Subject: Desktop robots for our assembly benches

Hello,

We run contract assembly in nine plants and need a desktop three-axis cartesian robot for dispensing, screwdriving, soldering and routing small boards. We would take 400 a year. We repair them ourselves, so two technicians must be able to change any motor, wearing part or circuit board on site with hand tools, and wearing parts should be catalogue items.

The strokes are 510 mm front to back, 620 mm sideways and 150 mm vertically, at up to 900, 900 and 400 mm/s. It carries 15 kg of fixture and work, and a 7 kg tool. It must return to a taught point within 0.02 mm. We need 250 mm of free height above the fixture plate, and nothing standing on the robot's right-hand side, where we load.

Each robot gets a bench space 900 mm wide, 850 mm deep and 900 mm high, including everything that moves. Two people carry it, so 55 kg at most.

Our fixtures are 170 mm square, with M4 screws on a 40 mm grid and two 5 mm dowels 120 mm apart. Our tools bolt to a flat face with M4 screws 19 and 25 mm each side of the middle and 3 mm dowels 34 mm each side, all on one line.

Supply is 230 V single phase, 200 W on average. We need 16 inputs and 16 outputs at 24 V, Ethernet, an emergency stop to ISO 13850 and a connection for our guard switches. The tool must not drop when power fails. Board dust and flux get everywhere, so keep them off the guides, and let no cable hang outside.

We aim at 4,800 euros each. You are a machining and sheet-metal shop: we'll pay for no single tool above 15,000 euros, and we understand that two fitters will build them.

Regards,
Equipment purchasing

---

**What has to be accelerated**

The brief fixes strokes, speeds and payloads, so I start with the moving masses. The fixture with its plate and carriage comes to 16.3 kg. The head with its tool comes to about 13.1 kg. At 900 mm/s they bring ½ × 16.3 × 0.9² = 6.6 J and 5.3 J into the end stops. The vertical slide with a 7 kg tool weighs about 9 kg and pulls down with 90 N.

**The work moves one way, the head the other two**

A beam that travels over a fixed plate would move itself and its post as well: about 10 kg more than the head, or 23 kg. I let the work travel front to back instead, and the head sideways and down. The price is depth, since the plate runs out behind the base to 764 mm from the front panel. That fits in 850 mm.

**One post, and what it costs in stiffness**

A post at each end of the beam would be stiffer, but the right side must stay open. One column stands at the left and the beam reaches out from it.

With the head at its far end, the tool hangs 647 mm from the column's middle. The column is a 90 mm square tube with 5 mm walls, I = (90⁴ − 80⁴)/12 = 2.05 million mm⁴, and 334 mm long. A 7 kg tool tilts it so that the tool drops 69 × 647² × 334/(70,000 × 2.05 million) = 0.07 mm. A 60 mm tube of the same wall has 0.56 million mm⁴ and would drop 0.25 mm.

The beam is 90 × 114 mm with a closed cell at the back. The cell resists twist from a tool that is bolted on 59 mm ahead of the beam's face. Head and beam together bring about 108 N m to the column's foot. Its two left M8 bolts stand 60 mm from the far edge, so each takes 108/(2 × 0.06) = 900 N. A loaded head that hits its right buffers adds 2 × 5.3/0.007 = 1,500 N at 0.39 m, if their force rises evenly. That makes 5,800 N a bolt, against a proof load of 21,000 N for an M8 of class 8.8.

**A base that is also the machine's bed**

The base must carry that moment and hold the electronics. A sheet-metal box would need a welded frame inside it. A pressure die for a part 584 × 572 mm would cost far more than 15,000 euros. So the base is sand cast in A356, with 7 mm walls, drafted ribs and milled seats. Iron would add some 20 kg and break the 55 kg limit.

Two deep ribs at the column run under the trough that holds the front-to-back unit. Sinking that unit 37 mm into the deck also shortens the column for the same free height. Dowels under the column, and a dowel and a diamond pin under the bed, set the two axes square, so the fitters have nothing to align there.

**Belts for the long strokes, a screw for the one that hangs**

Ground ball screws on all axes would be stiff. At 20 mm lead, though, 900 mm/s needs 2,700 rpm, where a stepper has little torque left, and long ground screws cost money. Toothed belts on 16-tooth, 3 mm pitch pulleys move 48 mm a turn, so the motors run at 1,125 rpm. Steppers without encoders also serve the price.

- **Front to back:** 1.15 N m on a 7.64 mm radius gives 150 N at most, and I count on 100 N. That accelerates 16.3 kg at 6 m/s². The belt is set to 150 N a run, so the pulley is pulled with 300 N. A bridge with a second bearing holds the shaft's free end.
- **Sideways:** 0.66 N m gives 86 N, and I count on 57 N. The motor hides in the beam's cell, which is 48 mm deep. The chosen motor is 44 mm long; the stronger one is 56 mm and would stick out at the back. The belt pulls with 2 × 90 = 180 N, inside the motor's 200 N.
- **Vertical:** a 12 mm ball screw of 20 mm lead turns at 1,200 rpm. Two thirds of 1.15 N m gives 217 N against the 90 N load. The load can turn the screw backward with 90 × 0.02/2π = 0.29 N m, so the motor has a 0.8 N m power-off brake. The motor is folded back beside the screw to save height.

Stepper force falls with speed, to about a third at 900 mm/s. If it falls in inverse proportion above 300 mm/s, the loaded head needs 0.19 m to reach full speed and as much to stop. Only moves above about 0.4 m see 900 mm/s.

**Guides and the hanging slide**

The plate runs on one 42 mm wide rail with two blocks. Two narrow rails would need two true seats and a parallel setting. The head runs on two 12 mm rails 54 mm apart.

The vertical slide and its tool mount hang about 190 mm below the carriage. As a 50 × 12 mm steel flat it gives 3 × 210,000 × 7,200/190³ = 660 N/mm. Aluminium would give a third of that.

**Profiles, milled blocks and sheet**

Bed, saddle, plate, column, beam and the beam's covers are 6063 extrusions. Their dies are cheap, and milling is left for seats, openings and holes. Blocks and end caps are milled from 6061. Covers and brackets are laser cut and bent. The two ABS cheeks beside the front panel need only small moulds.

**Dust, cables and stopping**

The work plate reaches round a fixed cover by slots 10.5 mm high. The slots stay open, without rubbing seals. The head's leads go up inside the column and roll as flat bands in a trough inside the beam.

The stop button, pendant and guard switches open two channels. The brake drops in at once, the controller ramps the long axes down, and two relays in series cut motor power after 0.5 s.

**Building and repairing**

The front-to-back unit and the head are built on the bench, bolted on and then covered. The supplies and all boards but the display's hang under a tray, so their plugs are reached with the bottom cover off. The beam's motor comes out through its left end, and its screws are reached through holes in the back wall. Belts, guides and bearings are catalogue items, but the ball screw's ends are machined to order.

**Check against the brief**

- Strokes 510, 620 and 150 mm: met, with 1.5 mm or more left before the buffers on all three axes.
- Speeds with 15 kg and 7 kg: to be tested; the long axes reach 900 mm/s only on longer moves.
- Return within 0.02 mm: to be tested. A full 0.72° motor step is 48/500 = 0.096 mm on a belt axis, so the error left by microsteps and guide friction has to be worked out first.
- Free height 250 mm: met, 296 mm under the raised tool mount and 300 mm under the beam.
- Right side open: met, the only column is at the left and the beam's right end hangs 458 mm above the bench.
- Space of 900 × 850 × 900 mm: met, 790 × 769 × 809 mm with the plate at its rear end.
- Mass 55 kg: met, 45 kg nominal; my sum of the pieces gives 48 kg.
- Fixture and tool patterns: met. Fixture screws may go only 6 mm deep and dowels 5 mm, since the cover passes 8 mm below the plate's top; the buyer has still to say whether its fixtures suit.
- 230 V: met, both supplies take 100 to 240 V. 200 W average: to be tested; the 320 W motor supply covers peaks of 3 × 3 × 24 = 216 W.
- Inputs, outputs, Ethernet and guard connection: met, 16 and 16 on a 37-pole socket, an RJ45 and a 9-pole socket; the inputs and outputs are isolated and need the plant's own 24 V, so ask whether each bench has it.
- ISO 13850: to be tested. The sideways motor's 57 N falls to 19 N at 900 mm/s. The loaded head then needs ½ × 13.1 × (0.9² − 0.3²)/(57 × 0.3) = 0.28 s down to 300 mm/s and 13.1 × 0.3/57 = 0.07 s from there, 0.35 s in all. Relays that open after 0.35 s would leave no margin, so they wait 0.5 s. The ramp follows the falling force, and is to be set by a test of the loaded head. Meanwhile the head may run on for 0.19 m, and a hand at 1.6 m/s reaches 0.8 m, so guards nearer than that must stay locked until the relays open.
- No drop at power failure: met with a whole belt, missed with a broken one, since the brake acts through it. Motor and brake must stand in line on the screw, without a belt. A coupling of about 50 mm and the 90 mm motor with brake then replace the 30 mm pulley, so the head grows by about 110 mm; 91 mm is left above it, and the beam can come down by up to 46 mm.
- Dust: to be tested at the plate's slots and the beam's 9 and 11 mm ones; if any reaches a rail, they need lip seals. No cable outside: met for the robot's own cables, missed for a tool's leads or hose, which have no way through the beam. Column, trough and head must get a passage for them; the hose's bend decides how much the beam grows.
- Wearing parts from a catalogue: missed for the ball screw, met for belts, guides and bearings. The head must be redrawn round a catalogue screw with finished ends.
- Repair by two technicians: to be tested. The boards are reached from below, the bed's cover slides out 740 mm forwards, and tensioning the sideways belt means opening the beam. Tipping 48 kg can crush a hand, so each plant gets an open steel stand, as high as the bench and bolted to the floor, onto which two people lift the robot level. Four arms 24 mm wide reach in under its feet, and the bottom cover comes down past them by its 30 mm notches. A 10 mm pin on each arm, 5 mm high, stands in the foot's 12 mm bore and keeps the robot from sliding off. The stand isn't part of the robot's model; it has still to be drawn and its arms sized.
- Price, tool limit and two fitters at 400 a year: not costed; a priced parts list, tool quotes and a timed build are needed. Belts, open-loop steppers, the sand casting and the dowelled seats serve them.

The main trade-off is sag. Column, beam and base together let a 7 kg tool drop about 0.3 mm at the far right; half of that is the base, an estimate still to be tested. It repeats, so taught points hold, but heights should be taught where they are used.

I have yet to work three changes into the model that follows: the motor and brake in line with the screw, the passage for a tool's leads or hose, and the catalogue screw. All three hold up its release.

design.py (build123d, millimetres) builds the pieces and their assembly, and ends with product, the parts list, where each made piece names the folder of its shop programs. Its other words: bodies: what moves as one, the first standing still; joins: how the copies of a body hold; joints: a tree, each at 0 in the pose drawn; couples: gears, screws, belts and cables; cables: drawn only; order: each copy with the way it comes from, and how far; show: about six seconds of the product at work; in_place: wound, tied or threaded where it sits; carries: the load of its use; yearly: how many are made in a year; spec: the ratings, loads, sizes and flows of such a product; drives: what moves each axis; tools: tool points with their payload; unit: two parts of one bought reducer or screw; tolerances: datums, sizes and fits that matter, by piece. Part 1 of 4:

FILE: design.py
"""Desktop three-axis cartesian robot: X table on the base, Y beam on one column, Z slide in the head."""
import math
from functools import cache

from build123d import *


X_TRAVEL, Y_TRAVEL, Z_TRAVEL = 510, 620, 150
X_POSE, Y_POSE = 191, 212

# ---- Metric screws
PITCH = {3: 0.5, 4: 0.7, 5: 0.8, 6: 1, 8: 1.25}
CLEAR = {3: 3.4, 4: 4.5, 5: 5.5, 6: 6.6, 8: 9}
HEAD_D = {3: 5.5, 4: 7, 5: 8.5, 6: 10, 8: 13}
SEAT_D = {3: 6, 4: 7.5, 5: 9, 6: 11}
TIGHT, SNUG, H7, SLIP = -0.02, -0.01, 0.01, 0.03  # reamed and bored holes for dowels and bearings
CLINCH_D = 4.2

# ---- Base casting
BASE_W, BASE_FRONT, BASE_REAR, RIM_Z, DECK_Z = 584, 55, 627, 20, 125
SIDE_LEAN, END_LEAN, CORNER_R, EDGE_R = 4.5, 2, 8, 6
DECK_HOLES = [(side * x, y + 60 * k) for side, y in ((-1, 274), (1, 395)) for x in (180, 260) for k in range(3)]
RECESS_X, RECESS_Y, RECESS_DEPTH = (205, 276), (561, 613), 1.5
FEET = [(side * 276, y) for side in (-1, 1) for y in (106, 607)]
FOOT_D, FOOT_H = 26, RIM_Z
WALL, DRAFT, CAST_R = 7, 1.5, 4
RIB_T, CROSS_RIBS, LONG_RIBS = 5, (225, 365, 482, 588), (-158, 220)
DEEP_RIBS, DEEP_RIB_T, DEEP_RIB_END, DEEP_RIB_Z = CROSS_RIBS[2:], 6, 125, 36  # they lead the column's moment under the trough
TROUGH_W, TROUGH_FRONT, TROUGH_Z, PAD_W, PAD_L = 140, 64, 86, 122, 30
FRONT_NOTCHES, FRONT_NOTCH_Z = ((-252, -165), (165, 252)), 104
REAR_NOTCHES, REAR_NOTCH_Z = ((-149, -45), (119, 257)), 99
PLUG_NOTCH, PLUG_NOTCH_Z = (-46, 6), 62  # room for the plugs behind the USB and LAN couplers
CLAMP_HOLES = [(x, y) for x in (2, 72) for y in (260, 530)]  # hold the casting on the mill
LUG_X, LUG_W, LUG_PITCH, LUG_Y = 208, 60, 36, 68
PANEL_TABS, TAB_W = [(-100, 69), (142, 69)], 22
FLOOR_CORNERS, SIDE_LUGS = [(-281, 66), (281, 66)], [(side * 280, y) for side in (-1, 1) for y in (295, 532)]
FLOOR_SCREWS = FLOOR_CORNERS + PANEL_TABS + SIDE_LUGS
REAR_SCREWS = [(-280, 568), (280, 568), (-164, 615), (37, 615)]
DECK_THREAD, DECK_BOSS_Z, BASE_EARTH_AT = 8, 112, (190, 548)
SEAT_DEPTH, BOLT_SEAT_Z = 1, 106

# ---- Belt drive of X and Y: 3 mm pitch, 16 teeth on the motor and 20 on the idler; heights count from the motor's face
TEETH, TOOTH_PITCH, PULLEY_D, FLANGE_D, FLANGE_T, BELT_W, BELT_T = 16, 3, 14.5, 19, 0.8, 15, 1.3
IDLER_TEETH, IDLER_D, IDLER_FLANGE_D, IDLER_SLEEVE_L = 20, 18.3, 22, 17
WEB_T, HUB_Z, WHEEL_Z, WHEEL_H, CARRIER_Z = 5, 1.8, 7, 18, 26
MOTOR_W, MOTOR_HOLES, MOTOR_PILOT, MOTOR_FLANGE, SHAFT_D, SHAFT_L, FLAT = 60, 50, 36, 5, 8, 24, 0.5  # 60 mm stepper frame
LONG_MOTOR, SHORT_MOTOR, BRAKE_D, BRAKE_L = 56, 44, 48, 34
SLIDER_X, SLIDER_W, SLIDER_T, LOCK_X, LOCK_Y, DRAW_Y, TAKE_UP = (-16, 8), 40, 11, -8, 15, 8.5, 3
PIN_D, PIN_HEAD_H, SPACER_D, SPACER_L = 6, 1.2, 8, WHEEL_Z  # for the idler's 686-2Z bearings
CLAMP_Y, CLAMP_H, CLAMP_SCREWS, PAD_T, PAD_H, PAD_PLAY, PAD_SCREWS = (-11, 4), 20, (-7.5, 7.5), 4, 18, 0.4, (-3.5, 3.5)
GROOVES, GROOVE_W, GROOVE_DEPTH = 7, 2, 1.2  # for 3GT teeth, 1.14 high
CLAMP_L = (GROOVES + 1) * TOOTH_PITCH - GROOVE_W  # it ends short of the next tooth on each side

# ---- Buffers: diameter and height. At 900 mm/s the loaded table brings 6.6 J and the loaded head 5.3 J; each has 7 mm of free stroke, and the Z slide has 4
X_BUFFER, Y_BUFFER, Z_BUFFER = (17, 16), (12, 16), (15, 8)

# ---- Ball guides: rail width and height, hole pitch, rows, screw, its hole and seat depth; block width, length, top, gap, holes, screw and its depth
MGW15 = dict(w=42, h=9.5, pitch=40, rows=(-11.5, 11.5), m=4, hole=4.5, seat=4.5, bw=60, bl=54.8, top=16, gap=3.4, across=45, along=20, bm=4, deep=4.2)
MGN12 = dict(w=12, h=8, pitch=25, rows=(0,), m=3, hole=3.5, seat=3.5, bw=27, bl=34.7, top=13, gap=3, across=20, along=15, bm=3, deep=3.5)
MGN15 = dict(w=15, h=10, pitch=40, rows=(0,), m=3, hole=3.5, seat=4.5, bw=32, bl=42.1, top=16, gap=4, across=25, along=20, bm=3, deep=4)

# ---- X unit, from the middle of the bed's front lower edge
X_AT = (37, 76, 88)
BED_W, BED_L, BED_H = 136, 641, 42
COVER_W, COVER_Y, COVER_Z, COVER_SKIRT, COVER_NOSE, COVER_T = 141, (-14, 655), 62, 9.5, 24, 1.2  # the side slot is 10.5 high, and keeps a finger out
COVER_SCREWS = [(x, y) for y in (-5, 646) for x in (-62.5, 62.5)]
FRONT_BLOCK_T, REAR_BLOCK_T = 10, 12
HAT_W, HAT_FLANGE, HAT_H, HAT_T, HAT_GAP = 70, 14, 7, 1, 2
BED_FLOOR, BED_SIDE, BED_DECK_Z, PLINTH_X, PLINTH_T, RAIL_SEAT_Z = 5, 4, 11, (-12, 37), 7, 27
BED_BOLTS, BED_PINS = [(x, y) for y in (84, 385, 512) for x in (-52, 52)], [(12, 84), (12, 512)]
BED_PIN_D, BED_PIN_L, BED_PIN_DEPTH = 6, 12, 7  # the round dowel in front
DIAMOND_D, DIAMOND_L, DIAMOND_LAND, DIAMOND_SHANK, DIAMOND_SINK = 5, 5, 0.5, 9, 0.1  # the diamond pin behind
END_PORTS, X_BUFFER_AT = [(-7, 23), (63, 38), (32, 23), (63, 5)], (51, 22)  # three of the screws stand round the buffer
X_RAIL_X, X_RAIL_L, X_BLOCKS = 12.5, 640, (0, -56)
X_BELT_X, X_MOTOR_Y, X_SPAN, X_CLAMP_Y = -31, 32, 591, -20
BRIDGE_X, BRIDGE_Y, BRIDGE_H, BRIDGE_T, BRIDGE_LEG, BRIDGE_SCREWS = (-23, 12), (-30, 19.5), 26, 5.5, 11, [(3, -24.5), (-17.5, 14)]
BRIDGE_BEARING = (8, 16, 5)  # bearing 688-2Z
X_SENSOR, X_LEAD, GROMMET_D, GROMMET_L = (-56.5, 600), (-58.5, 470), 8.5, 25
X_FLAG_X, X_FLAG_Y, X_FLAG_DROP, X_FLAG_SCREWS = (-55, -47, -37.5), (-19, -3), 20.3, [(-41.5, -15.5), (-41.5, -6.5)]
TABLE_Y, TABLE_W, TABLE_T, TABLE_LIP, TABLE_EDGE_T, TABLE_MID_T, TABLE_MID_W = 284, 170, 10, 10.5, 4.5, 6.5, 90
GRID, TABLE_DOWELS, KEY_HOLE_D = 40, [(-60, 0), (60, 0)], 8
GREASE_HOLE, BLOCK_KEY_HOLE = (-10, -35), (-10, -46)
DOWEL_BEAD, DOWEL_DEPTH = (10, 30), 5
SADDLE_Y, SADDLE_T, SADDLE_H, SADDLE_R = (-78, 28), 8, 17, 8
STOP_RIB_X, STOP_RIB_Y, STOP_RIB_H = (X_RAIL_X + MGW15["bw"] / 2, 58), (-75, 20), 29
LIP_X = 79.5
TABLE_SCREWS, TABLE_PINS = ([(side * LIP_X, y) for side in (-1, 1) for y in ys] for ys in ((-20, 20), (-60,)))  # reached from below at the rear end of travel

# ---- Column and Y beam, from the beam's lower front edge at its left end
Y_AT = (-238, 490, 458)
COLUMN_W, COLUMN_R, T_SLOTS, T_SLOT_W, T_SLOT_R = 90, 6, (-25, 25), 8, 0.5
BEAM_L, BEAM_D, BEAM_H, CAP_T, SKIN_T = 716, 90, 114, 20, 3
LOWER_SLOT, UPPER_SLOT, BAND_W, BAND_RIBS = (17.5, 26.5), (93.5, 104.5), 24, 12
TOP_PORTS, RIGHT_PORTS, CAP_POST_Y = [(15, 107), (73, 107)], [(17, 5), (74, 5)], 42
LEFT_PORTS = [(24, 5), (64, 5)]
COLUMN_WALL, COLUMN_BOLTS, COLUMN_PINS = 5, [(x, y) for x in (10, 54) for y in (12, 78)], [(32, 12), (32, 78)]
BEAM_FLOOR, BEAM_WALL, WEB_Y, CELL_Z, RAIL_SEAT_Y, FENCE_Y, FENCE_Z = 8, 4, 38, 90, 28, (29, 31.5), 96
Y_RAILS, Y_RAIL_L, Y_BLOCKS, Y_BELT_Z, Y_MOTOR_X, Y_SPAN, Y_CLAMP_X, Y_HOME = (27, 81), 714, (-25, 17), 53, 31, 685.5, 10, 52
RISER_X, RISER_Y, ANCHOR, COUPLING_AT, COUPLING_L, COUPLING_SCREWS = (14, 52), (41, 67), (150, 66), (315, 67), 30, (-9, 9)
Y_SENSOR, Y_BUFFERS_AT, BUFFER_SINK = (29, 57), [(11, 19), (11, 94)], 8.5
STRIP_RIBS, STRIP_RIB_T, STRIP_RIB_Y, STRIP_PIN_Y, STRIP_PIN_PLAY = (29, 81), 5, 10, 4, 0.1
CABLE_ROOM, IDLER_ROOM, SLIDER_ROOM = (14, (40, 86), (10, 100)), (15, (10, 35), (40, 70)), (12, (28, 55), (31, 79))  # depth, y and z in the end caps
CARRIAGE_ENDS, CARRIAGE_Y, CARRIAGE_Z, HEAD_GAP, SHOULDER_H = (-43, 35), (5, 15), 13, 3, 1.5
ARMS, CABLE_NOTCH = ((18.4, 25), (95, 102.5)), (-14, 21)
HANG_X, HANG_PINS, CABLE_ARM_SCREWS, CABLE_ARM_Z = (-38, 30), (-25, 17), [(-10, 10), (17, 10)], 97
BAND_H, BAND_Y, BAND_LIFT, TIE_X = 10, 34.5, 1.5, 15  # the flat cables, where they are tied to the cable arm

# ---- Head, from the middle of the back plate's rear face at the cover's lower edge
HEAD_Z = 473
HEAD_W, HEAD_Y, HEAD_H, HEAD_R, HEAD_STEP, HEAD_T = 116, (-58, 64), 334, 22, 102, 1.5
SIDE_SCREWS, TOP_SCREW, BOTTOM_SCREWS = (17, 152, 287), (0, -8), [(side * 49.5, y) for side in (-1, 1) for y in (-48, -34)]
SLIDE_W, SLIDE_Y, SLIDE_Z = 50, (-55, -43), (-9, 268)
MOUNT_W, MOUNT_Y, MOUNT_T, MOUNT_THREADS, MOUNT_DOWELS = 88, (-56, -20), 10, (-25, -19, 19, 25), (-34, 34)
MOUNT_SCREWS, MOUNT_PINS, MOUNT_BELOW = (-5.5, 5.5), (-13.5, 13.5), [(x, -28) for x in (-36, -12, 12, 36)]
PLATE_W, PLATE_T, PLATE_TOP, WINDOW_W, CABLE_WINDOW = 112.8, 12, 277.5, 16, (78, 146)
Z_RAIL_X, Z_RAIL_Z, Z_RAIL_L, Z_RAIL_SINK, Z_BLOCKS = -26, 138, 250, 1, (191, 235)
SCREW_AT, SCREW_D, LEAD, NUT_D, NUT_L, NUT_FLANGE, NUT_PCD = (13, -27.5), 12, 20, 24, 40, (40, 30, 10), 32
NUT_HOLDER_X, NUT_HOLDER_Y, NUT_HOLDER_Z, NUT_STEP_X, NUT_FLOAT = (-42, 32), -13, 170, Z_RAIL_X + MGN15["bw"] / 2, 0.6
SLIDE_SCREWS, SLIDE_PINS = [(-20, 190), (-20, 254), (20, 232), (20, 254)], [(-20, 213), (0, 243)]
TOP_BLOCK_T, TOP_BLOCK_X, TOP_BLOCK_Y, TOP_BLOCK_SCREWS, TOP_BLOCK_PINS = 16, (-28, 43), -44, (-36, 36), (-22, 22)
TOP_BEARING, FOOT_BEARING, SHIM_T, SCREW_END_D = (8, 22, 7), (6, 13, 5), 0.3, 6  # bearings 708 and 686-2Z
FOOT_BLOCK_X, FOOT_BLOCK_Y, FOOT_BLOCK_Z, FOOT_BLOCK_SCREWS, FOOT_SCREW_Z = (-30, 26), -42, 10, (-14, 5), 6.5
Z_SPAN, MOTOR_PLATE_T, HOLD_DOWNS, POST_H = 58.5, 4, [(x, y) for x in (-11, 36) for y in (-36, -18)], 35
Z_BUFFER_AT, Z_SENSOR, Z_FLAG, Z_LEAD_Z, Z_ANCHOR = (-19, -33.5), (46.5, 263), (15, -38.5), 238, (-12, 170)
ANGLE_W, ANGLE_T, ANGLE_Z = 12, 1.5, (106, 306)
SENSOR_HOLES, FLAG_HOLES = [(-8.5, 3.5), (8.5, 3.5)], (0, 10)

# ---- Front panel; on the slope, places count from the knee
PANEL_W, PANEL_Z, KNEE_Z, SLOPE, SLOPE_RUN, PANEL_T = 531, 7, 83.5, 31.6, 56.2, 1.5
CHEEK_T, CHEEK_R, CHEEK_SCREW = 11, 7, (33, 16.5)
STOP_AT, START_AT, BUTTON_HOLE = (-225, 33), (225, 33), 22.3  # IEC 60947-5-1 mounting hole
OVERLAY_AT, OVERLAY_SIZE, OVERLAY_T = (177, 32), (56, 57), 0.5
DISPLAY_AT, DISPLAY_SIZE, KEYS, KEY_D, LAMPS = (184, 44.5), (22.5, 10), [(190.5, 28), (190.5, 13.5)], 11, [(176, 28), (176, 13.5)]
USB_AT, USB_SIZE, LAN_AT, LAN_SIZE, PENDANT_AT, SERIAL_AT = (-32, 43.5), (15.5, 10.5), (-9, 46.5), (19, 17), (203, 60.5), (203, 18.5)
D_SUB = {9: (17, 25), 15: (25.3, 33.3), 37: (55.4, 63.5)}  # shell width and jack screw pitch of DE-9, DA-15 and DC-37
CHEEK_WALL, CHEEK_BOSS, RETURN_Y, RETURN_Z, PANEL_EARTH_AT = 2.5, (15, 68), 51, 17, (176, 26)
DISPLAY_POSTS, DISPLAY_POST_L = [(x, s) for x in (153, 201.5) for s in (12, 50)], 6

# ---- Underside and electrics. The tray stays in the base, and all on it hangs down, where it is plugged and serviced with the bottom cover off
FLOOR_W, FLOOR_Y, FLOOR_T, FLOOR_LIP, REAR_Y, REAR_T = 578, (58, 559), 1, 10, (560, 624), 2
TRAY_W, TRAY_Y, TRAY_EAR, TRAY_Z, TRAY_T, POST_L, BOARD_T = 536, (156, 476), (129, 492), 73, 2, 8, 1.6
TRAY_SCREWS = [(-250, 260), (-250, 365), (5, 225), (5, 365), (5, 468), (136, 365), (250, 225), (250, 482)]
FAN_AT, INLET_AT, IO_AT, INTERLOCK_AT = (154, 58), (226, 58), (-97, 70), (-97, 42)
EARTH_AT, BOND_AT, WASHER_T, TOOTHED_T, LUG_T = (176, 574), (146, 570), 0.8, 0.5, 0.8
INLET_HOLES, FAN_HOLES = (-20, 20), 50  # flanged IEC 60320 C14 module, 60 mm fan
MOTOR_SUPPLY_AT, MOTOR_SUPPLY, LOGIC_SUPPLY_AT, LOGIC_SUPPLY = (206, 360), (115, 215, 30), (70, 415), (82, 99, 30)
MOTOR_SUPPLY_HOLES, LOGIC_SUPPLY_HOLES = [(x, y) for x in (-25, 25) for y in (-75, 75)], [(0, -27.5), (0, 27.5)]
RESISTOR_AT, RESISTOR, RESISTOR_HOLES = (190, 195), (50, 14, 16), [(-20, -10.7), (20, 10.7)]
VENTS = [(x, 175) for x in range(-240, 241, 12) if abs(x) > 50]
CONTROLLER_AT, CONTROLLER, CONTROLLER_PROPS = (-80, 290), (150, 110), [(-14, -38), (-25, 44)]
IO_BOARD_AT, IO_BOARD = (-80, 415), (150, 110)
DRIVERS_AT, DRIVER = [(-215, 208), (-215, 313), (-215, 418)], (100, 92)
STOP_BOARD_AT, STOP_BOARD = (70, 243), (110, 160)
DISPLAY_BOARD_AT, DISPLAY_BOARD = (175, 31), (64, 48)
# Sockets on each board, from its middle
CONTROLLER_PLUGS = dict(power=(56, 47), x=(66, -30), y=(66, -8), z=(66, 14), x_home=(-10, 48), y_home=(-54, 48), z_home=(-40, 48), io=(12, 48), stop=(38, 48),
                        usb=(-26, -48), lan=(-52, -40), pendant=(-2, -48), serial=(18, -48), start=(32, -48), display=(50, -48), fan=(-68, 20))
DRIVER_PLUGS = dict(power=(43, 8), step=(-44, -22), motor=(0, 40))
STOP_PLUGS = dict(supply=(-38, 72), x=(32, -72), y=(16, -72), z=(0, -72), resistor=(-34, -72), brake=(49, -22), button=(32, 74), interlock=(16, 74), pendant=(-3, 74), reset=(49, 58), control=(49, -45))
IO_PLUGS = dict(bus=(0, -49), field=(0, 47))
DISPLAY_PLUG, LAN_PEGS = (-24, 0), [(-5.7, -3), (5.7, -3)]

WAY = {"+X": Vector(1, 0, 0), "-X": Vector(-1, 0, 0), "+Y": Vector(0, 1, 0), "-Y": Vector(0, -1, 0), "+Z": Vector(0, 0, 1), "-Z": Vector(0, 0, -1)}
ON_FACE = (Align.CENTER, Align.CENTER, Align.MIN)


# ================= Features
def both(size, middle=0):
    return middle - size / 2, middle + size / 2


def pad(x, y, z, r=0, along="Z", mode=Mode.ADD):
    """A block between limits; its edges along one axis are rounded by r."""
    plane, u, v, w = {"X": (Plane.YZ, y, z, x), "Y": (Plane.ZX, z, x, y), "Z": (Plane.XY, x, y, z)}[along]
    with BuildSketch(plane.offset(min(w))) as outline:
        with Locations((sum(u) / 2, sum(v) / 2)):
            RectangleRounded(abs(u[1] - u[0]), abs(v[1] - v[0]), r) if r else Rectangle(abs(u[1] - u[0]), abs(v[1] - v[0]))
    extrude(outline.sketch, abs(w[1] - w[0]), dir=WAY["+" + along], mode=mode)


def pocket(x, y, z, r=0, along="Z"):
    pad(x, y, z, r, along, Mode.SUBTRACT)


def patch(u, v, r=0, mode=Mode.ADD):
    """A rectangle between limits, in a sketch."""
    with Locations((sum(u) / 2, sum(v) / 2)):
        RectangleRounded(abs(u[1] - u[0]), abs(v[1] - v[0]), r, mode=mode) if r else Rectangle(abs(u[1] - u[0]), abs(v[1] - v[0]), mode=mode)


def turned(*points):
    """The solid that an outline of (diameter, z) makes about Z."""
    with BuildPart() as solid:
        with BuildSketch(Plane.XZ):
            Polygon(*[(d / 2, z) for d, z in points], align=None)
        revolve(axis=Axis.Z)
    return solid.part


def seats(way, spots):
    """Places whose -z points the way that a drill or screw goes in."""
    return [Location(Plane(spot, z_dir=-(WAY[way] if isinstance(way, str) else way))) for spot in spots]


def bored(way, spots, *steps, point=False, lead=0):
    """Holes of steps (diameter, depth) from their mouths, with a lead-in chamfer or a drill's point."""
    outline, top = [(0, 0), (steps[0][0] + 2 * lead, 0)] if lead else [(0, 0)], lead
    for d, depth in steps:
        outline, top = outline + [(d, -top), (d, -depth)], depth
    tool = turned(*outline, (0, -top - (0.3 * steps[-1][0] if point else 0)))
    with Locations(*seats(way, spots)):
        add(tool, mode=Mode.SUBTRACT)


def clearance(m, length, way, spots, seat=0):
    bored(way, spots, *([(SEAT_D[m], seat)] if seat else []), (CLEAR[m], length))


def tapped(m, depth, way, spots, blind=True):
    bored(way, spots, (m, depth), *([(round((m - PITCH[m]) * 10 + 0.01) / 10, depth + 2 * PITCH[m])] if blind else []), point=blind)


def reamed(d, depth, way, spots, blind=True, pilot=1):
    """pilot: how far the drill goes past the reamer in a blind hole."""
    bored(way, spots, (d, depth), *([(round(d - 0.2, 1), depth + pilot)] if blind else []), point=blind, lead=0.3)


def folded(plane, corners, t, r):
    """The section of a bent sheet, from the corners of its middle line; r is the inside radius."""
    with BuildSketch(plane) as section:
        with BuildLine():
            FilletPolyline(*corners, radius=r + t / 2)
        trace(line_width=t)
    return section.sketch


def across(y):
    """The x-z plane at y; it faces the front."""
    return Plane.XZ.offset(-y)


def grid(du, dv, u=0, v=0):
    return [(u + i * du / 2, v + j * dv / 2) for i in (-1, 1) for j in (-1, 1)]


def at_z(z, spots):
    return [(x, y, z) for x, y in spots]


def at_y(y, spots):
    return [(x, y, z) for x, z in spots]


def at_x(x, spots):
    return [(x, y, z) for y, z in spots]


def shifted(spots, u, v):
    return [(u + a, v + b) for a, b in spots]


def rail_holes(guide, length, middle=0):
    count = math.ceil(length / guide["pitch"] - 0.5)
    return [middle + (k - (count - 1) / 2) * guide["pitch"] for k in range(count)]


def board_holes(size, u=0, v=0):
    return grid(size[0] - 10, size[1] - 10, u, v)


# ---- Patterns that two pieces share
COLUMN_X, COLUMN_Y, COLUMN_L = COLUMN_W / 2 - CAP_T, BEAM_D / 2, Y_AT[2] - DECK_Z + SEAT_DEPTH
X_RAIL_SCREWS = [(X_RAIL_X + x, y) for y in rail_holes(MGW15, X_RAIL_L, BED_L / 2) for x in MGW15["rows"]]
Y_RAIL_SCREWS = [(x, z) for z in Y_RAILS for k, x in enumerate(rail_holes(MGN12, Y_RAIL_L, BEAM_L / 2)) if k % 2]
Z_RAIL_SCREWS = [(Z_RAIL_X, z) for z in rail_holes(MGN15, Z_RAIL_L, Z_RAIL_Z)]
X_BLOCK_SCREWS = [spot for y in X_BLOCKS for spot in grid(MGW15["across"], MGW15["along"], X_RAIL_X, y)]
Y_BLOCK_SCREWS = [spot for z in Y_RAILS for x in Y_BLOCKS for spot in grid(MGN12["along"], MGN12["across"], x, z)]
Z_BLOCK_SCREWS = [spot for z in Z_BLOCKS for spot in grid(MGN15["across"], MGN15["along"], Z_RAIL_X, z)]
HANG_SCREWS = [(x, sum(arm) / 2) for x in HANG_X for arm in ARMS]
HANG_DOWELS = [(x, sum(arm) / 2) for x, arm in zip(HANG_PINS, ARMS[::-1])]
STRIP_PINS = [(STRIP_PIN_Y, z) for z in STRIP_RIBS]
NUT_SCREWS = grid(NUT_PCD * math.cos(math.radians(30)), NUT_PCD * math.sin(math.radians(30)))
TRAY_BOARDS = [(CONTROLLER, CONTROLLER_AT), (IO_BOARD, IO_BOARD_AT), (STOP_BOARD, STOP_BOARD_AT), *[(DRIVER, at) for at in DRIVERS_AT]]
TRAY_POSTS = [spot for size, at in TRAY_BOARDS for spot in board_holes(size, *at)] + shifted([(-x, y) for x, y in CONTROLLER_PROPS], *CONTROLLER_AT)
RESISTOR_NUTS = shifted([(-x, y) for x, y in RESISTOR_HOLES], *RESISTOR_AT)
BED_PADS = sorted({X_AT[1] + y for x, y in BED_BOLTS})
PANEL_LUGS = [(x, LUG_Y) for side in (-1, 1) for x in both(LUG_PITCH, side * LUG_X)]
INLET_NUTS = [(INLET_AT[0], REAR_Y[1] - REAR_T, INLET_AT[1] - RIM_Z + z) for z in INLET_HOLES]
Z_MOTOR_TAPS = at_z(0, grid(MOTOR_HOLES, MOTOR_HOLES, SCREW_AT[0], SCREW_AT[1] + Z_SPAN))
HEAD_DROP = Y_AT[2] - HEAD_Z
TOP_BLOCK_Z = PLATE_TOP + TOP_BLOCK_T
SLOPE_PLANE = Plane((0, 0, KNEE_Z), x_dir=(1, 0, 0), z_dir=(0, -math.sin(math.radians(SLOPE)), math.cos(math.radians(SLOPE))))
BROW_Z = KNEE_Z + SLOPE_RUN * math.tan(math.radians(SLOPE))
COVER_SEAT_Z = COVER_Z - COVER_T
BED_DECK_TOP, SADDLE_Z, STRIP_Z = BED_DECK_Z + WEB_T, RAIL_SEAT_Z + MGW15["top"], (LOWER_SLOT[1] + UPPER_SLOT[0]) / 2
X_CLAMP_DROP, CLAMP_SEAT_X = SADDLE_Z - BED_DECK_Z - CARRIER_Z, (X_BELT_X - CLAMP_Y[1] - 1, X_BELT_X - CLAMP_Y[0])
IDLER_SHIFT = (IDLER_D - PULLEY_D) / 2  # keeps the clamped run parallel to the guide
X_IDLER, Y_IDLER = (X_BELT_X - IDLER_SHIFT, X_MOTOR_Y + X_SPAN), (Y_MOTOR_X + Y_SPAN, Y_BELT_Z + IDLER_SHIFT)
CHANNEL_Y = PAD_T + PAD_PLAY - PULLEY_D / 2


# ================= Base
def drafted(x, y, z, r=0, taper=DRAFT):
    """A cast block or pocket from its outline at z[0] to z[1], narrowing by the draft; its far edges and corners are rounded."""
    with BuildPart() as block:
        with BuildSketch(Plane.XY.offset(z[0])):
            patch(x, y)
        extrude(amount=z[1] - z[0], taper=taper)
        if r:
            fillet([e for e in block.edges() if abs(e.center().Z - z[0]) > 0.5], r)
    return block.part


def boss(d, spots, top, end):
    """Cast bosses that hang from top down to a face of diameter d."""
    with Locations(*at_z(end, spots)):
        Cone(d / 2, d / 2 + (top - end) * math.tan(math.radians(DRAFT)), top - end, align=ON_FACE)


def lug(size, spot, end):
    """A screw's lug that stands against the nearest walls, from the deck down to end."""
    x, y = (list(both(size + 2 * (DECK_Z - 3 - end) * math.tan(math.radians(DRAFT)), middle)) for middle in spot)
    for span, limits in ((x, both(BASE_W)), (y, (BASE_FRONT, BASE_REAR))):
        span[:] = [limit if abs(edge - limit) < 15 else edge for edge, limit in zip(span, limits)]
    add(drafted(x, y, (DECK_Z - 3, end)))


def bays(edges):
    """The gaps between ribs that stand at these places."""
    return [(a + RIB_T / 2, b - RIB_T / 2) for a, b in zip(edges, edges[1:])]


@cache
def base_skin(stock=0):
    """The outside of the base as cast, with stock on the faces that are milled."""
    half, rim = BASE_W / 2, RIM_Z - stock
    with BuildPart() as skin:
        for z in (rim, DECK_Z):
            with BuildSketch(Plane.XY.offset(z)):
                lean_x, lean_y = (lean * (z - RIM_Z) / (DECK_Z - RIM_Z) for lean in (SIDE_LEAN, END_LEAN))
                patch((lean_x - half, half - lean_x), (BASE_FRONT + lean_y, BASE_REAR - lean_y))
        loft(ruled=True)
        fillet([e for e in skin.edges() if rim + 1 < e.center().Z < DECK_Z - 1], CORNER_R)
        fillet(skin.faces().sort_by(Axis.Z)[-1].edges(), EDGE_R)
        flare = (DECK_Z + 1 - TROUGH_Z) * math.tan(math.radians(DRAFT))
        add(drafted(both(TROUGH_W + 2 * flare, X_AT[0]), (TROUGH_FRONT - flare, BASE_REAR + 20), (DECK_Z + 1, TROUGH_Z), 3), mode=Mode.SUBTRACT)
        for y in BED_PADS:
            add(drafted(both(PAD_W, X_AT[0]), both(PAD_L, y), (TROUGH_Z - 1, X_AT[2] + stock)))
    return skin.part


@cache
def base_room(stock=0):
    """The ribbed room in the base, with the openings in its front and rear walls."""
    ceiling, half, rim, rib_z, start = DECK_Z - WALL, BASE_W / 2, RIM_Z - stock, TROUGH_Z - WALL, RIM_Z - 5
    left, right = both(TROUGH_W + 2 * WALL - RIB_T, X_AT[0])
    with BuildPart() as bosses:
        boss(20, shifted(COLUMN_BOLTS, *Y_AT[:2]), DECK_Z, BOLT_SEAT_Z - stock)
        boss(10, DECK_HOLES + [BASE_EARTH_AT], DECK_Z, DECK_BOSS_Z)
        boss(14, shifted(BED_BOLTS, *X_AT[:2]), TROUGH_Z, TRAY_Z + 1)
        boss(10, TRAY_SCREWS, DECK_Z, TRAY_Z)
        for size, spots, end in ((14, FEET, rim), (10, FLOOR_SCREWS + REAR_SCREWS, rim), (14, PANEL_LUGS, FRONT_NOTCH_Z - 1)):
            for spot in spots:
                lug(size, spot, end)
        for y in DEEP_RIBS:
            root = DEEP_RIB_T + 2 * (DECK_Z - 3 - DEEP_RIB_Z) * math.tan(math.radians(DRAFT))
            add(drafted((-half, DEEP_RIB_END), both(root, y), (DECK_Z - 3, DEEP_RIB_Z), 2))
    with BuildPart() as room:
        pad((-half, half), (BASE_FRONT, BASE_REAR), (0, rib_z))
        for row, y in enumerate(bays((BASE_FRONT - 9, *CROSS_RIBS, BASE_REAR + 9))):
            lengthwise = LONG_RIBS if row else ()
            for x in bays((-half - 9, *lengthwise[:1], left)) + bays((right, *lengthwise[1:], half + 9)):
                under_column = x[0] < Y_AT[0] < x[1] and y[0] < Y_AT[1] < y[1]
                add(drafted(x, y, (rib_z, ceiling - 3 * under_column), CAST_R))
        add(drafted((WALL - half, half - WALL), (BASE_FRONT + WALL, BASE_REAR - WALL), (start, ceiling + 0.5), CAST_R, 2), mode=Mode.INTERSECT)
        add(bosses.part, mode=Mode.SUBTRACT)
        for x in FRONT_NOTCHES:
            add(drafted((x[0] - 3, x[1] + 3), (BASE_FRONT - 9, BASE_FRONT + 24), (start, FRONT_NOTCH_Z)))
            add(drafted((x[0] - 2, x[1] + 2), (BASE_FRONT - 9, BASE_FRONT + 6), (start, FRONT_NOTCH_Z + 1.5)))
        add(drafted((PLUG_NOTCH[0] - 2, PLUG_NOTCH[1] + 2), (BASE_FRONT - 9, BASE_FRONT + 14), (start, PLUG_NOTCH_Z), CAST_R))
        for x in REAR_NOTCHES:
            add(drafted((x[0] - 3, x[1] + 3), (BASE_REAR - 14, BASE_REAR + 9), (start, REAR_NOTCH_Z)))
    return room.part


def make_base():
    with BuildPart() as base:
        add(base_skin())
        add(base_room(), mode=Mode.SUBTRACT)
        tapped(4, DECK_THREAD, "-Z", at_z(DECK_Z, DECK_HOLES))  # blind, so that nothing drips on the electrics
        pocket(RECESS_X, RECESS_Y, (DECK_Z - RECESS_DEPTH, DECK_Z), 3.5)
        # Column seat
        seat = DECK_Z - SEAT_DEPTH
        pocket(both(COLUMN_W + 2, Y_AT[0] + COLUMN_X), both(COLUMN_W + 2, Y_AT[1] + COLUMN_Y), (seat, DECK_Z), COLUMN_R + 1)
        clearance(8, seat - BOLT_SEAT_Z, "-Z", at_z(seat, shifted(COLUMN_BOLTS, *Y_AT[:2])))
        reamed(6 + TIGHT, 9, "-Z", at_z(seat, shifted(COLUMN_PINS, *Y_AT[:2])), blind=False)
        pocket([Y_AT[0] + x for x in RISER_X], [Y_AT[1] + y for y in RISER_Y], (BOLT_SEAT_Z, DECK_Z), 7)
        # Trough
        for x, y in shifted(BED_BOLTS, *X_AT[:2]):
            tapped(6, X_AT[2] - TRAY_Z - 1, "-Z", [(x, y, X_AT[2])], blind=y in DEEP_RIBS)
        for x, y in shifted(BED_PINS, *X_AT[:2]):  # with the column's dowels, they set X square to Y
            reamed(BED_PIN_D + TIGHT, X_AT[2] - TROUGH_Z + WALL, "-Z", [(x, y, X_AT[2])], blind=y in DEEP_RIBS, pilot=0.5)
        clearance(6, WALL, "-Z", at_z(TROUGH_Z, CLAMP_HOLES))
        pocket(both(MOTOR_W + 4, X_AT[0] + X_BELT_X), (X_AT[1], X_AT[1] + X_MOTOR_Y + 35), (TROUGH_Z - WALL, TROUGH_Z), 6.5)
        bored("-Z", at_z(TROUGH_Z, shifted([X_LEAD], *X_AT[:2])), (GROMMET_D + 0.5, WALL))
        # Underside
        tapped(6, 14, "+Z", at_z(RIM_Z, FEET))
        tapped(4, 10, "+Z", at_z(RIM_Z, FLOOR_SCREWS + REAR_SCREWS))
        tapped(4, 8, "+Z", at_z(TRAY_Z, TRAY_SCREWS))
        tapped(4, 9, "+Z", at_z(FRONT_NOTCH_Z, PANEL_LUGS))
        tapped(4, DECK_THREAD, "+Z", at_z(DECK_BOSS_Z, [BASE_EARTH_AT]))
        for x, y in PANEL_TABS:
            pocket(both(TAB_W + 4, x), (BASE_FRONT - 1, y + 10), (RIM_Z, RIM_Z + PANEL_T))
    return base.part


def make_rating_plate():
    with BuildPart() as plate:
        pad(both(RECESS_X[1] - RECESS_X[0] - 1), both(RECESS_Y[1] - RECESS_Y[0] - 1), (0, 0.5), 3)
    return plate.part


def sockets_cut(y, t, *sockets):
    """Rear-mounting D-sub cut-outs (IEC 60807-3) in an upright sheet whose front face is at y."""
    for pins, (x, z) in sockets:
        shell, pitch = D_SUB[pins]
        pocket(both(shell + 3.5, x), (y, y + t), both(11.4, z), 3, "Y")
        pocket(both(pitch + 3.2, x), (y, y + t), both(3.2, z), 1.5, "Y")


def make_tray():
    """Carries the boards and supplies on its underside; z = 0 is its upper face."""
    t = TRAY_T
    with BuildPart() as tray:
        pad(both(TRAY_W), TRAY_Y, (-t, 0), 4)
        pad((TRAY_EAR[0], TRAY_W / 2), (TRAY_Y[0], TRAY_EAR[1]), (-t, 0), 4)
        clearance(4, t, "-Z", at_z(0, TRAY_SCREWS + shifted(MOTOR_SUPPLY_HOLES, *MOTOR_SUPPLY_AT)))
        clearance(3, t, "-Z", at_z(0, shifted(LOGIC_SUPPLY_HOLES, *LOGIC_SUPPLY_AT)))
        bored("-Z", at_z(0, TRAY_POSTS + RESISTOR_NUTS), (CLINCH_D, t))
    return tray.part


def clear_of_feet(t):
    """Notches a sheet under the rim, so that it comes off with the feet in place."""
    for x, y in FEET:
        pocket(both(2 * FOOT_D + 4, x + math.copysign(FOOT_D / 2, x)), both(FOOT_D + 4, y) if y < FLOOR_Y[1] else (y - FOOT_D / 2 - 2, BASE_REAR + 9), (-t, 0), 4)


def make_bottom_cover():
    """z = 0 lies on the base's rim; a lip stiffens the rear edge."""
    t, (front, rear) = FLOOR_T, FLOOR_Y
    with BuildPart() as cover:
        pad(both(FLOOR_W), (front, rear - 10), (-t, 0), 4)
        extrude(folded(Plane.YZ, [(rear - 20, -t / 2), (rear - t / 2, -t / 2), (rear - t / 2, -FLOOR_LIP)], t, t), FLOOR_W / 2, both=True)
        clear_of_feet(t)
        clearance(4, t, "-Z", at_z(0, FLOOR_SCREWS))
        with BuildSketch(Plane.XY.offset(-t)):
            with Locations(*VENTS):
                SlotOverall(50, 5, rotation=90)
        extrude(amount=t, mode=Mode.SUBTRACT)
    return cover.part


def make_rear_panel():
    """A strip under the base's rear end, with two flanges that stand in its notches; z = 0 lies on the rim."""
    t, rear, inner = REAR_T, REAR_Y[1], REAR_Y[1] - REAR_T
    with BuildPart() as panel:
        pad(both(FLOOR_W), REAR_Y, (-t, 0))
        clear_of_feet(t)
        for x0, x1 in REAR_NOTCHES:
            pocket((x0 - 1.5, x1 + 1.5 if x1 < 0 else FLOOR_W / 2), (inner - 2 * t, rear), (-t, 0))
            extrude(folded(Plane.YZ.offset(x0 + 1), [(inner - 20, -t / 2), (inner + t / 2, -t / 2), (inner + t / 2, REAR_NOTCH_Z - RIM_Z - 1)], t, t), x1 - x0 - 2, dir=WAY["+X"])
        clearance(4, t, "-Z", at_z(0, REAR_SCREWS))
        bored("-Z", at_z(0, [EARTH_AT, BOND_AT]), (4, t))
        bored("+Y", INLET_NUTS, (CLINCH_D, t))
        # Fan grille, mains inlet, I/O and interlock sockets
        fan, inlet = ((x, z - RIM_Z) for x, z in (FAN_AT, INLET_AT))
        with BuildSketch(across(rear)):
            for k in range(-3, 4):
                with Locations((fan[0], fan[1] + 7.5 * k)):
                    SlotOverall(2 * round(math.sqrt(28**2 - (7.5 * k) ** 2)), 5)
        extrude(amount=t, mode=Mode.SUBTRACT)
        clearance(4, t, "+Y", at_y(inner, grid(FAN_HOLES, FAN_HOLES, *fan)))
        pocket(both(47.5, inlet[0]), (inner, rear), both(28.5, inlet[1]), 2, "Y")
        sockets_cut(inner, t, (37, (IO_AT[0], IO_AT[1] - RIM_Z)), (9, (INTERLOCK_AT[0], INTERLOCK_AT[1] - RIM_Z)))
    return panel.part


def make_front_panel():
    t, half = PANEL_T, PANEL_W / 2
    drop, rise = t / 2 / math.cos(math.radians(SLOPE)), t / 2 * math.tan(math.radians(SLOPE))
    line = [(RETURN_Y, RETURN_Z), (RETURN_Y, PANEL_Z + t / 2), (t / 2, PANEL_Z + t / 2), (t / 2, KNEE_Z - drop + rise), (SLOPE_RUN - t / 2, BROW_Z - drop - rise), (SLOPE_RUN - t / 2, FRONT_NOTCH_Z + 3)]
    with BuildPart() as panel:
        extrude(folded(Plane.YZ, line, t, t), half, both=True)
        for side in (-1, 1):  # lugs that carry a blow on the buttons
            lug = [(SLOPE_RUN - t / 2, FRONT_NOTCH_Z + 5), (SLOPE_RUN - t / 2, FRONT_NOTCH_Z - t / 2), (LUG_Y + 7, FRONT_NOTCH_Z - t / 2)]
            extrude(folded(Plane.YZ.offset(side * LUG_X), lug, t, t), LUG_W / 2, both=True)
        clearance(4, t, "-Z", at_z(FRONT_NOTCH_Z, PANEL_LUGS))
        for x, y in PANEL_TABS:  # clamped between base and bottom cover
            tab = [(RETURN_Y, RETURN_Z - 2), (RETURN_Y, RIM_Z + t / 2), (y + 6, RIM_Z + t / 2)]
            extrude(folded(Plane.YZ.offset(x), tab, t, t), TAB_W / 2, both=True)
        clearance(4, t, "+Z", at_z(RIM_Z, PANEL_TABS))
        bored("+Z", at_z(PANEL_Z, [PANEL_EARTH_AT]), (4, t))
        for side in (-1, 1):  # ears that carry the cheeks
            x = side * (half - t / 2)
            pocket((side * (half - 4), side * half), both(20, CHEEK_SCREW[0]), (PANEL_Z, PANEL_Z + t))
            extrude(folded(across(CHEEK_SCREW[0]), [(x - side * 8, PANEL_Z + t / 2), (x, PANEL_Z + t / 2), (x, CHEEK_SCREW[1] + 6)], t, t), 8, both=True)
            pocket((side * (half - 4), side * half), (0, t), both(17, CHEEK_BOSS[1]))  # two bend reliefs show in the face
            extrude(folded(Plane.XY.offset(CHEEK_BOSS[1]), [(x - side * 8, t / 2), (x, t / 2), (x, CHEEK_BOSS[0] + 6)], t, t), 7, both=True)
            clearance(3, t, "-X" if side > 0 else "+X", at_x(side * half, [CHEEK_BOSS]))
            bored("-X" if side > 0 else "+X", at_x(side * half, [CHEEK_SCREW]), (CLINCH_D, t))
        with BuildSketch(SLOPE_PLANE):
            with Locations(STOP_AT, START_AT):
                Circle(BUTTON_HOLE / 2)
            with Locations(*DISPLAY_POSTS):
                Circle(CLINCH_D / 2)
            panel_windows(1.6)
        extrude(amount=-t, mode=Mode.SUBTRACT)
        for (x, z), (w, h) in ((USB_AT, USB_SIZE), (LAN_AT, LAN_SIZE)):
            pocket(both(w + 0.2, x), (0, t), both(h + 0.2, z))
        sockets_cut(0, t, (15, PENDANT_AT), (9, SERIAL_AT))
    return panel.part


def panel_windows(play, u=0, v=0, mode=Mode.ADD):
    """Openings for the display, keys and lamps, in a sketch."""
    with Locations(*shifted([DISPLAY_AT], u, v)):
        Rectangle(DISPLAY_SIZE[0] + play, DISPLAY_SIZE[1] + play, mode=mode)
    with Locations(*shifted(KEYS, u, v)):
        Circle((KEY_D + play) / 2, mode=mode)
    with Locations(*shifted(LAMPS, u, v)):
        Circle((3 + play) / 2, mode=mode)


def make_overlay():
    with BuildPart() as overlay:
        with BuildSketch():
            RectangleRounded(*OVERLAY_SIZE, 3)
            panel_windows(1.2, -OVERLAY_AT[0], -OVERLAY_AT[1], Mode.SUBTRACT)
        extrude(amount=OVERLAY_T)
    return overlay.part


def creases(solid):
    """The edges at which a solid's faces meet at an angle."""
    beside = {edge: [face for face in solid.faces() if edge in face.edges()] for edge in solid.edges()}
    return [edge for edge, (a, b) in beside.items() if a.normal_at(edge @ 0.5).get_angle(b.normal_at(edge @ 0.5)) > 20]


def cheek_body(inset, top, r, start=0):
    """The cheek's outside, or with an inset the room in it; x = 0 is the panel's end."""
    lean = END_LEAN / (DECK_Z - RIM_Z)
    with BuildPart() as body:
        with BuildSketch(Plane.YZ.offset(start)) as outline:
            Polygon((0, PANEL_Z), (SLOPE_RUN - lean * (BROW_Z - PANEL_Z), PANEL_Z), (SLOPE_RUN, BROW_Z), (0, KNEE_Z), align=None)
            if inset:
                offset(amount=-inset, kind=Kind.INTERSECTION)
        extrude(amount=top - start, dir=WAY["+X"], taper=1)
        rim = body.faces().sort_by(Axis.X)[-1].edges()
        fillet(rim.sort_by(lambda e: e.center().Y - 0.3 * e.center().Z)[:2], r)
        if inset:
            fillet([e for e in creases(body.part) if e.center().X > start + 1], 1)
    return body.part


@cache
def make_right_cheek():
    with BuildPart() as cheek:
        add(cheek_body(0, CHEEK_T, CHEEK_R))
        add(cheek_body(CHEEK_WALL, CHEEK_T - CHEEK_WALL, CHEEK_R - CHEEK_WALL), mode=Mode.SUBTRACT)
        for spot, d in ((CHEEK_SCREW, 10.4), (CHEEK_BOSS, 5.6)):
            with Locations(*seats("-X", at_x(0, [spot]))):
                Cone(d / 2, d / 2 + 0.15, CHEEK_T - 2, align=ON_FACE)
        fillet(cheek.edges().filter_by(GeomType.CIRCLE).sort_by_distance((CHEEK_T - CHEEK_WALL, *CHEEK_BOSS))[0], 0.8)
        with Locations(*seats("+X", at_x(CHEEK_T, [CHEEK_SCREW]))):
            Cone(3.5, 3.3, CHEEK_T - CHEEK_WALL, align=ON_FACE, mode=Mode.SUBTRACT)
        clearance(3, CHEEK_WALL, "+X", at_x(0, [CHEEK_SCREW]))
        bored("+X", at_x(0, [CHEEK_BOSS]), (2.3, CHEEK_T - CHEEK_WALL))
    return cheek.part


def make_left_cheek():
    with BuildPart() as cheek:
        add(mirror(make_right_cheek(), Plane.YZ, mode=Mode.PRIVATE))
    return cheek.part


# ================= Belt drive pieces, shared by X and Y
def idler_slots(plane, length):
    """The open slot for the idler's pin and the two slots of its lock screws, in a web."""
    with BuildSketch(plane) as slots:
        with Locations((length / 2, 0)):
            SlotCenterToCenter(length + 2 * TAKE_UP, SPACER_D + 1)
        with Locations((LOCK_X, 0)), GridLocations(0, 2 * LOCK_Y, 1, 2):
            SlotCenterToCenter(2 * TAKE_UP, CLEAR[4])
    return slots.sketch


def make_idler_slider():
    end = SLIDER_X[1]
    with BuildPart() as slider:
        pad(SLIDER_X, both(SLIDER_W), (-SLIDER_T, 0), 2)
        reamed(PIN_D + TIGHT, SLIDER_T, "-Z", [(0, 0, 0)], blind=False)
        tapped(4, SLIDER_T, "-Z", [(LOCK_X, side * LOCK_Y, 0) for side in (-1, 1)], blind=False)
        tapped(4, 17, "-X", [(end, DRAW_Y, -SLIDER_T / 2)])
        tapped(3, end, "-X", [(end, 0, -SLIDER_T / 2)], blind=False)
    return slider.part


def make_idler_pin():
    head = SPACER_L + IDLER_SLEEVE_L
    with BuildPart() as pin:
        with BuildSketch(Plane.XZ):
            patch((0, PIN_D / 2), (0.5 - SLIDER_T, head))
            patch((0, SPACER_D / 2), (head, head + PIN_HEAD_H))
        revolve(axis=Axis.Z)
        chamfer(pin.edges().filter_by(GeomType.CIRCLE).sort_by(Axis.Z)[0], 0.4)
    return pin.part


def make_idler_spacer():
    with BuildPart() as spacer:
        Cylinder(SPACER_D / 2, SPACER_L, align=ON_FACE)
        Hole((PIN_D + 0.1) / 2)
    return spacer.part


def make_belt_clamp():
    """A channel round one run of the belt; z = 0 lies on the carriage."""
    back, middle = -PULLEY_D / 2 - BELT_T, WHEEL_Z + WHEEL_H / 2 - CARRIER_Z
    with BuildPart() as clamp:
        pad(both(CLAMP_L), CLAMP_Y, (-CLAMP_H, 0))
        pocket(both(CLAMP_L), (back, CHANNEL_Y), (-PAD_H, 0))
        tapped(3, 7, "-Z", [(x, 0, 0) for x in CLAMP_SCREWS])
        tapped(3, CLAMP_Y[1] - CHANNEL_Y, "-Y", [(x, CLAMP_Y[1], middle) for x in PAD_SCREWS], blind=False)
    return clamp.part


def make_clamp_pad():
    """Grooved for the belt's teeth on its face z = 0; set screws bear in two dimples behind."""
    with BuildPart() as grip:
        pad(both(CLAMP_L), both(PAD_H - 2.4), (-PAD_T, 0))
        with GridLocations(TOOTH_PITCH, 0, GROOVES, 1):
            Box(GROOVE_W, PAD_H, 2 * GROOVE_DEPTH, mode=Mode.SUBTRACT)
        bored("+Z", [(x, 0, -PAD_T) for x in PAD_SCREWS], (3.2, 1))
    return grip.part


def make_x_home_flag():
    """Hangs under the saddle, outside the belt."""
    tip, web, foot = X_FLAG_X
    with BuildPart() as flag:
        extrude(folded(across(X_FLAG_Y[0]), [(foot, -0.5), (web, -0.5), (web, -X_FLAG_DROP), (tip, -X_FLAG_DROP)], 1, 1), X_FLAG_Y[1] - X_FLAG_Y[0], dir=WAY["+Y"])
        clearance(3, 1, "-Z", at_z(0, X_FLAG_SCREWS))
    return flag.part


def make_home_flag():
    """Stands on the Z carriage."""
    with BuildPart() as flag:
        pad((-4.5, 21.5), (-4, 3.5), (0, 1))
        extrude(folded(Plane.YZ.offset(17.5), [(0, 0.5), (19.8, 0.5), (19.8, -10)], 1, 1), 4, dir=WAY["+X"])
        pad((17.5, 29), (19.3, 20.3), (-10, -2))
        clearance(3, 1, "-Z", [(x, 0, 1) for x in FLAG_HOLES])
    return flag.part


# ================= X unit
def bed_section(stock=0):
    half = BED_W / 2
    with BuildSketch(Plane.XZ) as section:
        patch((-half, half), (-stock, BED_H))
        patch((BED_SIDE - half, half - BED_SIDE), (BED_FLOOR, BED_H), mode=Mode.SUBTRACT)
        patch((half - 10, half), (0, 10))
        patch((half - 9, half), (BED_H - 8, BED_H))
        patch((-half, PLINTH_X[0]), (BED_DECK_Z, BED_DECK_TOP))
        patch(PLINTH_X, (RAIL_SEAT_Z - PLINTH_T, RAIL_SEAT_Z + stock))
        patch((PLINTH_X[0], PLINTH_X[0] + 10), (0, RAIL_SEAT_Z))
        patch((29, 35), (0, RAIL_SEAT_Z))
        patch((X_RAIL_X + MGW15["w"] / 2 - stock, PLINTH_X[1]), (RAIL_SEAT_Z, RAIL_SEAT_Z + 2))
    return section.sketch

def make_x_bed():
    deck = BED_DECK_TOP
    with BuildPart() as bed:
        extrude(bed_section(), BED_L, dir=WAY["+Y"])
        tapped(4, PLINTH_T, "-Z", at_z(RAIL_SEAT_Z, X_RAIL_SCREWS), blind=False)
        pocket(both(MOTOR_W + 3, X_BELT_X), (-10, X_MOTOR_Y + MOTOR_W / 2 + 2), (0, BED_DECK_Z), 5.5)
        bored("+Z", [(X_BELT_X, X_MOTOR_Y, BED_DECK_Z)], (MOTOR_PILOT + SLIP, WEB_T), lead=0.3)
        tapped(4, 6, "+Z", at_z(BED_DECK_Z, grid(MOTOR_HOLES, MOTOR_HOLES, X_BELT_X, X_MOTOR_Y)))
        tapped(4, WEB_T, "-Z", at_z(deck, shifted(BRIDGE_SCREWS, X_BELT_X, X_MOTOR_Y)), blind=False)
        pocket(both(SLIDER_W + 3, X_IDLER[0]), (X_IDLER[1] + SLIDER_X[0] - TAKE_UP - 6, BED_L + 10), (0, BED_DECK_Z), 5.5)
        extrude(idler_slots(Plane((*X_IDLER, BED_DECK_Z), x_dir=(0, 1, 0)), 30), WEB_T, mode=Mode.SUBTRACT)
        bored("-Z", at_z(deck, [spot for spot in BED_BOLTS if spot[0] < 0]), (SEAT_D[6], WEB_T))
        clearance(6, BED_FLOOR, "-Z", at_z(BED_FLOOR, BED_BOLTS))
        for pin, d in zip(BED_PINS, (BED_PIN_D, DIAMOND_D)):
            reamed(d + SLIP, BED_FLOOR, "+Z", at_z(0, [pin]), blind=False)
        bored("+Z", at_z(0, [X_LEAD]), (GROMMET_D, deck))
        tapped(3, WEB_T, "-Z", [(X_SENSOR[0] - v, X_SENSOR[1] + u, deck) for u, v in SENSOR_HOLES], blind=False)
        tapped(4, 12, "+Y", at_y(0, END_PORTS))
        tapped(4, 12, "-Y", at_y(BED_L, END_PORTS))
    return bed.part


def end_block(y, screw_y):
    """Closes the bed, and carries the cover and a buffer; y = 0 lies on the bed's end."""
    inward = "+Y" if y < 0 else "-Y"
    pad(both(BED_W), (0, y), (0, COVER_SEAT_Z))
    clearance(4, abs(y), inward, at_y(y, END_PORTS), seat=abs(y) - 5.5)
    tapped(4, abs(y), inward, at_y(y, [X_BUFFER_AT]), blind=False)
    tapped(4, 9, "-Z", [(x, screw_y, COVER_SEAT_Z) for x, _ in COVER_SCREWS[:2]])


def make_front_end_block():
    with BuildPart() as block:
        end_block(-FRONT_BLOCK_T, COVER_SCREWS[0][1])
        pocket(both(HAT_W + 2 * HAT_FLANGE + 8), (-FRONT_BLOCK_T, 0), (COVER_SEAT_Z - HAT_H - 0.5, COVER_SEAT_Z + 10), 6.5, "Y")  # the cover's stiffener slides through
    return block.part


def make_rear_end_block():
    with BuildPart() as block:
        end_block(REAR_BLOCK_T, COVER_SCREWS[-1][1] - BED_L)
        clearance(4, REAR_BLOCK_T, "-Y", [(X_IDLER[0] - DRAW_Y, REAR_BLOCK_T, BED_DECK_Z - SLIDER_T / 2)], seat=4.5)
    return block.part


def make_shaft_bridge():
    """Holds a bearing on the free end of the X motor's shaft, which takes half of the belt's pull; z = 0 lies on the bed's deck."""
    left, (front, rear) = BRIDGE_X[0], BRIDGE_Y
    with BuildPart() as bridge:
        pad(BRIDGE_X, BRIDGE_Y, (BRIDGE_H - BRIDGE_T, BRIDGE_H), 3)
        pad(BRIDGE_X, (front, front + BRIDGE_LEG), (0, BRIDGE_H), 3)
        pad((left, left + BRIDGE_LEG), (rear - BRIDGE_LEG, rear), (0, BRIDGE_H), 3)
        bored("-Z", [(0, 0, BRIDGE_H)], (BRIDGE_BEARING[1] + SNUG, BRIDGE_T), lead=0.3)
        clearance(4, BRIDGE_H, "-Z", at_z(BRIDGE_H, BRIDGE_SCREWS), seat=BRIDGE_T)
    return bridge.part


def make_x_cover():
    """z = 0 is its upper face."""
    t, x, front = COVER_T, (COVER_W - COVER_T) / 2, COVER_Y[0]
    with BuildPart() as cover:
        extrude(folded(across(front + 2 * t + 1), [(-x, -COVER_SKIRT), (-x, -t / 2), (x, -t / 2), (x, -COVER_SKIRT)], t, t), COVER_Y[1] - front - 2 * t - 1, dir=WAY["+Y"])
        extrude(folded(Plane.YZ, [(front + t / 2, -COVER_NOSE), (front + t / 2, -t / 2), (front + 20, -t / 2)], t, t), COVER_W / 2 - 2 * t, both=True)
        pad(both(COVER_W), (front, front + t), (-COVER_NOSE, -2 * t - 1))
        clearance(4, t, "-Z", at_z(0, COVER_SCREWS))
    return cover.part


def make_cover_stiffener():
    """A hat section with sides at 45 degrees, which closes the X cover to a box; z = 0 lies on the cover's underside."""
    t, x = HAT_T, HAT_W / 2
    half = [(x - HAT_H + t, t / 2 - HAT_H), (x, -t / 2), (x + HAT_FLANGE, -t / 2)]
    with BuildPart() as hat:
        extrude(folded(across(HAT_GAP), [(-u, z) for u, z in half[::-1]] + half, t, t), BED_L - 2 * HAT_GAP, dir=WAY["+Y"])
    return hat.part


def saddle_section(stock=0):
    with BuildSketch(Plane.XZ) as section:
        patch(both(TABLE_W), (0, SADDLE_H + stock))
        fillet(section.vertices().group_by(Axis.Y)[0], SADDLE_R)
        patch(both(TABLE_W - 2 * TABLE_LIP), (SADDLE_T, SADDLE_H + 9), 2, Mode.SUBTRACT)
        if stock:
            patch(both(TABLE_W - 2 * SADDLE_R), (-stock, 1))
            patch(CLAMP_SEAT_X, (-X_CLAMP_DROP - stock, 1))
            patch((STOP_RIB_X[0] - stock, STOP_RIB_X[1]), (-STOP_RIB_H, 1))
    return section.sketch


def make_saddle():
    with BuildPart() as saddle:
        extrude(saddle_section().moved(Pos(0, SADDLE_Y[0], 0)), SADDLE_Y[1] - SADDLE_Y[0], dir=WAY["+Y"])
        pad(STOP_RIB_X, STOP_RIB_Y, (-STOP_RIB_H, 0))  # meets the buffers, and is the guide blocks' shoulder
        pad(CLAMP_SEAT_X, both(CLAMP_L, X_CLAMP_Y), (-X_CLAMP_DROP, 0))
        clearance(4, SADDLE_T, "-Z", at_z(SADDLE_T, X_BLOCK_SCREWS), seat=4)
        clearance(3, SADDLE_T + X_CLAMP_DROP, "-Z", [(X_BELT_X, X_CLAMP_Y + y, SADDLE_T) for y in CLAMP_SCREWS], seat=SADDLE_T + X_CLAMP_DROP - 4.5)
        clearance(3, SADDLE_T, "-Z", at_z(SADDLE_T, [GREASE_HOLE]))
        clearance(4, SADDLE_H, "+Z", at_z(0, TABLE_SCREWS), seat=6.5)
        reamed(4 + TIGHT, 7, "-Z", at_z(SADDLE_H, TABLE_PINS))
        tapped(3, SADDLE_T, "+Z", at_z(0, X_FLAG_SCREWS), blind=False)
    return saddle.part


def table_section(stock=0):
    with BuildSketch(Plane.XZ) as section:
        patch(both(TABLE_W), (-stock, TABLE_T + stock))
        patch(both(TABLE_W - 2 * TABLE_LIP), (-9, TABLE_T - TABLE_EDGE_T), 3, Mode.SUBTRACT)
        patch(both(TABLE_MID_W), (TABLE_T - TABLE_MID_T, TABLE_T))
        if stock:
            for x, _ in TABLE_DOWELS:
                patch(both(DOWEL_BEAD[0], x), (TABLE_T - TABLE_MID_T, TABLE_T))
    return section.sketch


def make_table():
    """The X cover passes 8 below its top, so a fixture's screws may go in 6 deep at most."""
    with BuildPart() as table:
        extrude(table_section(), TABLE_W / 2, both=True)
        for x, y in TABLE_DOWELS:
            pad(both(DOWEL_BEAD[0], x), both(DOWEL_BEAD[1], y), (TABLE_T - TABLE_MID_T, TABLE_T))
        tapped(4, TABLE_T, "-Z", [(i * GRID, j * GRID, TABLE_T) for i in range(-2, 3) for j in range(-2, 3)], blind=False)
        bored("-Z", at_z(TABLE_T, TABLE_DOWELS), (5 + H7, DOWEL_DEPTH), (4.8, DOWEL_DEPTH + 0.6), lead=0.3)  # 5 H7 and blind, for a fixture's dowels
        bored("-Z", at_z(TABLE_T, X_BLOCK_SCREWS[:4] + [GREASE_HOLE, BLOCK_KEY_HOLE]), (KEY_HOLE_D + 0.2, TABLE_T))
        tapped(4, 6.5, "+Z", at_z(0, TABLE_SCREWS))
        reamed(4 + SLIP, 6, "+Z", at_z(0, TABLE_PINS))
    return table.part
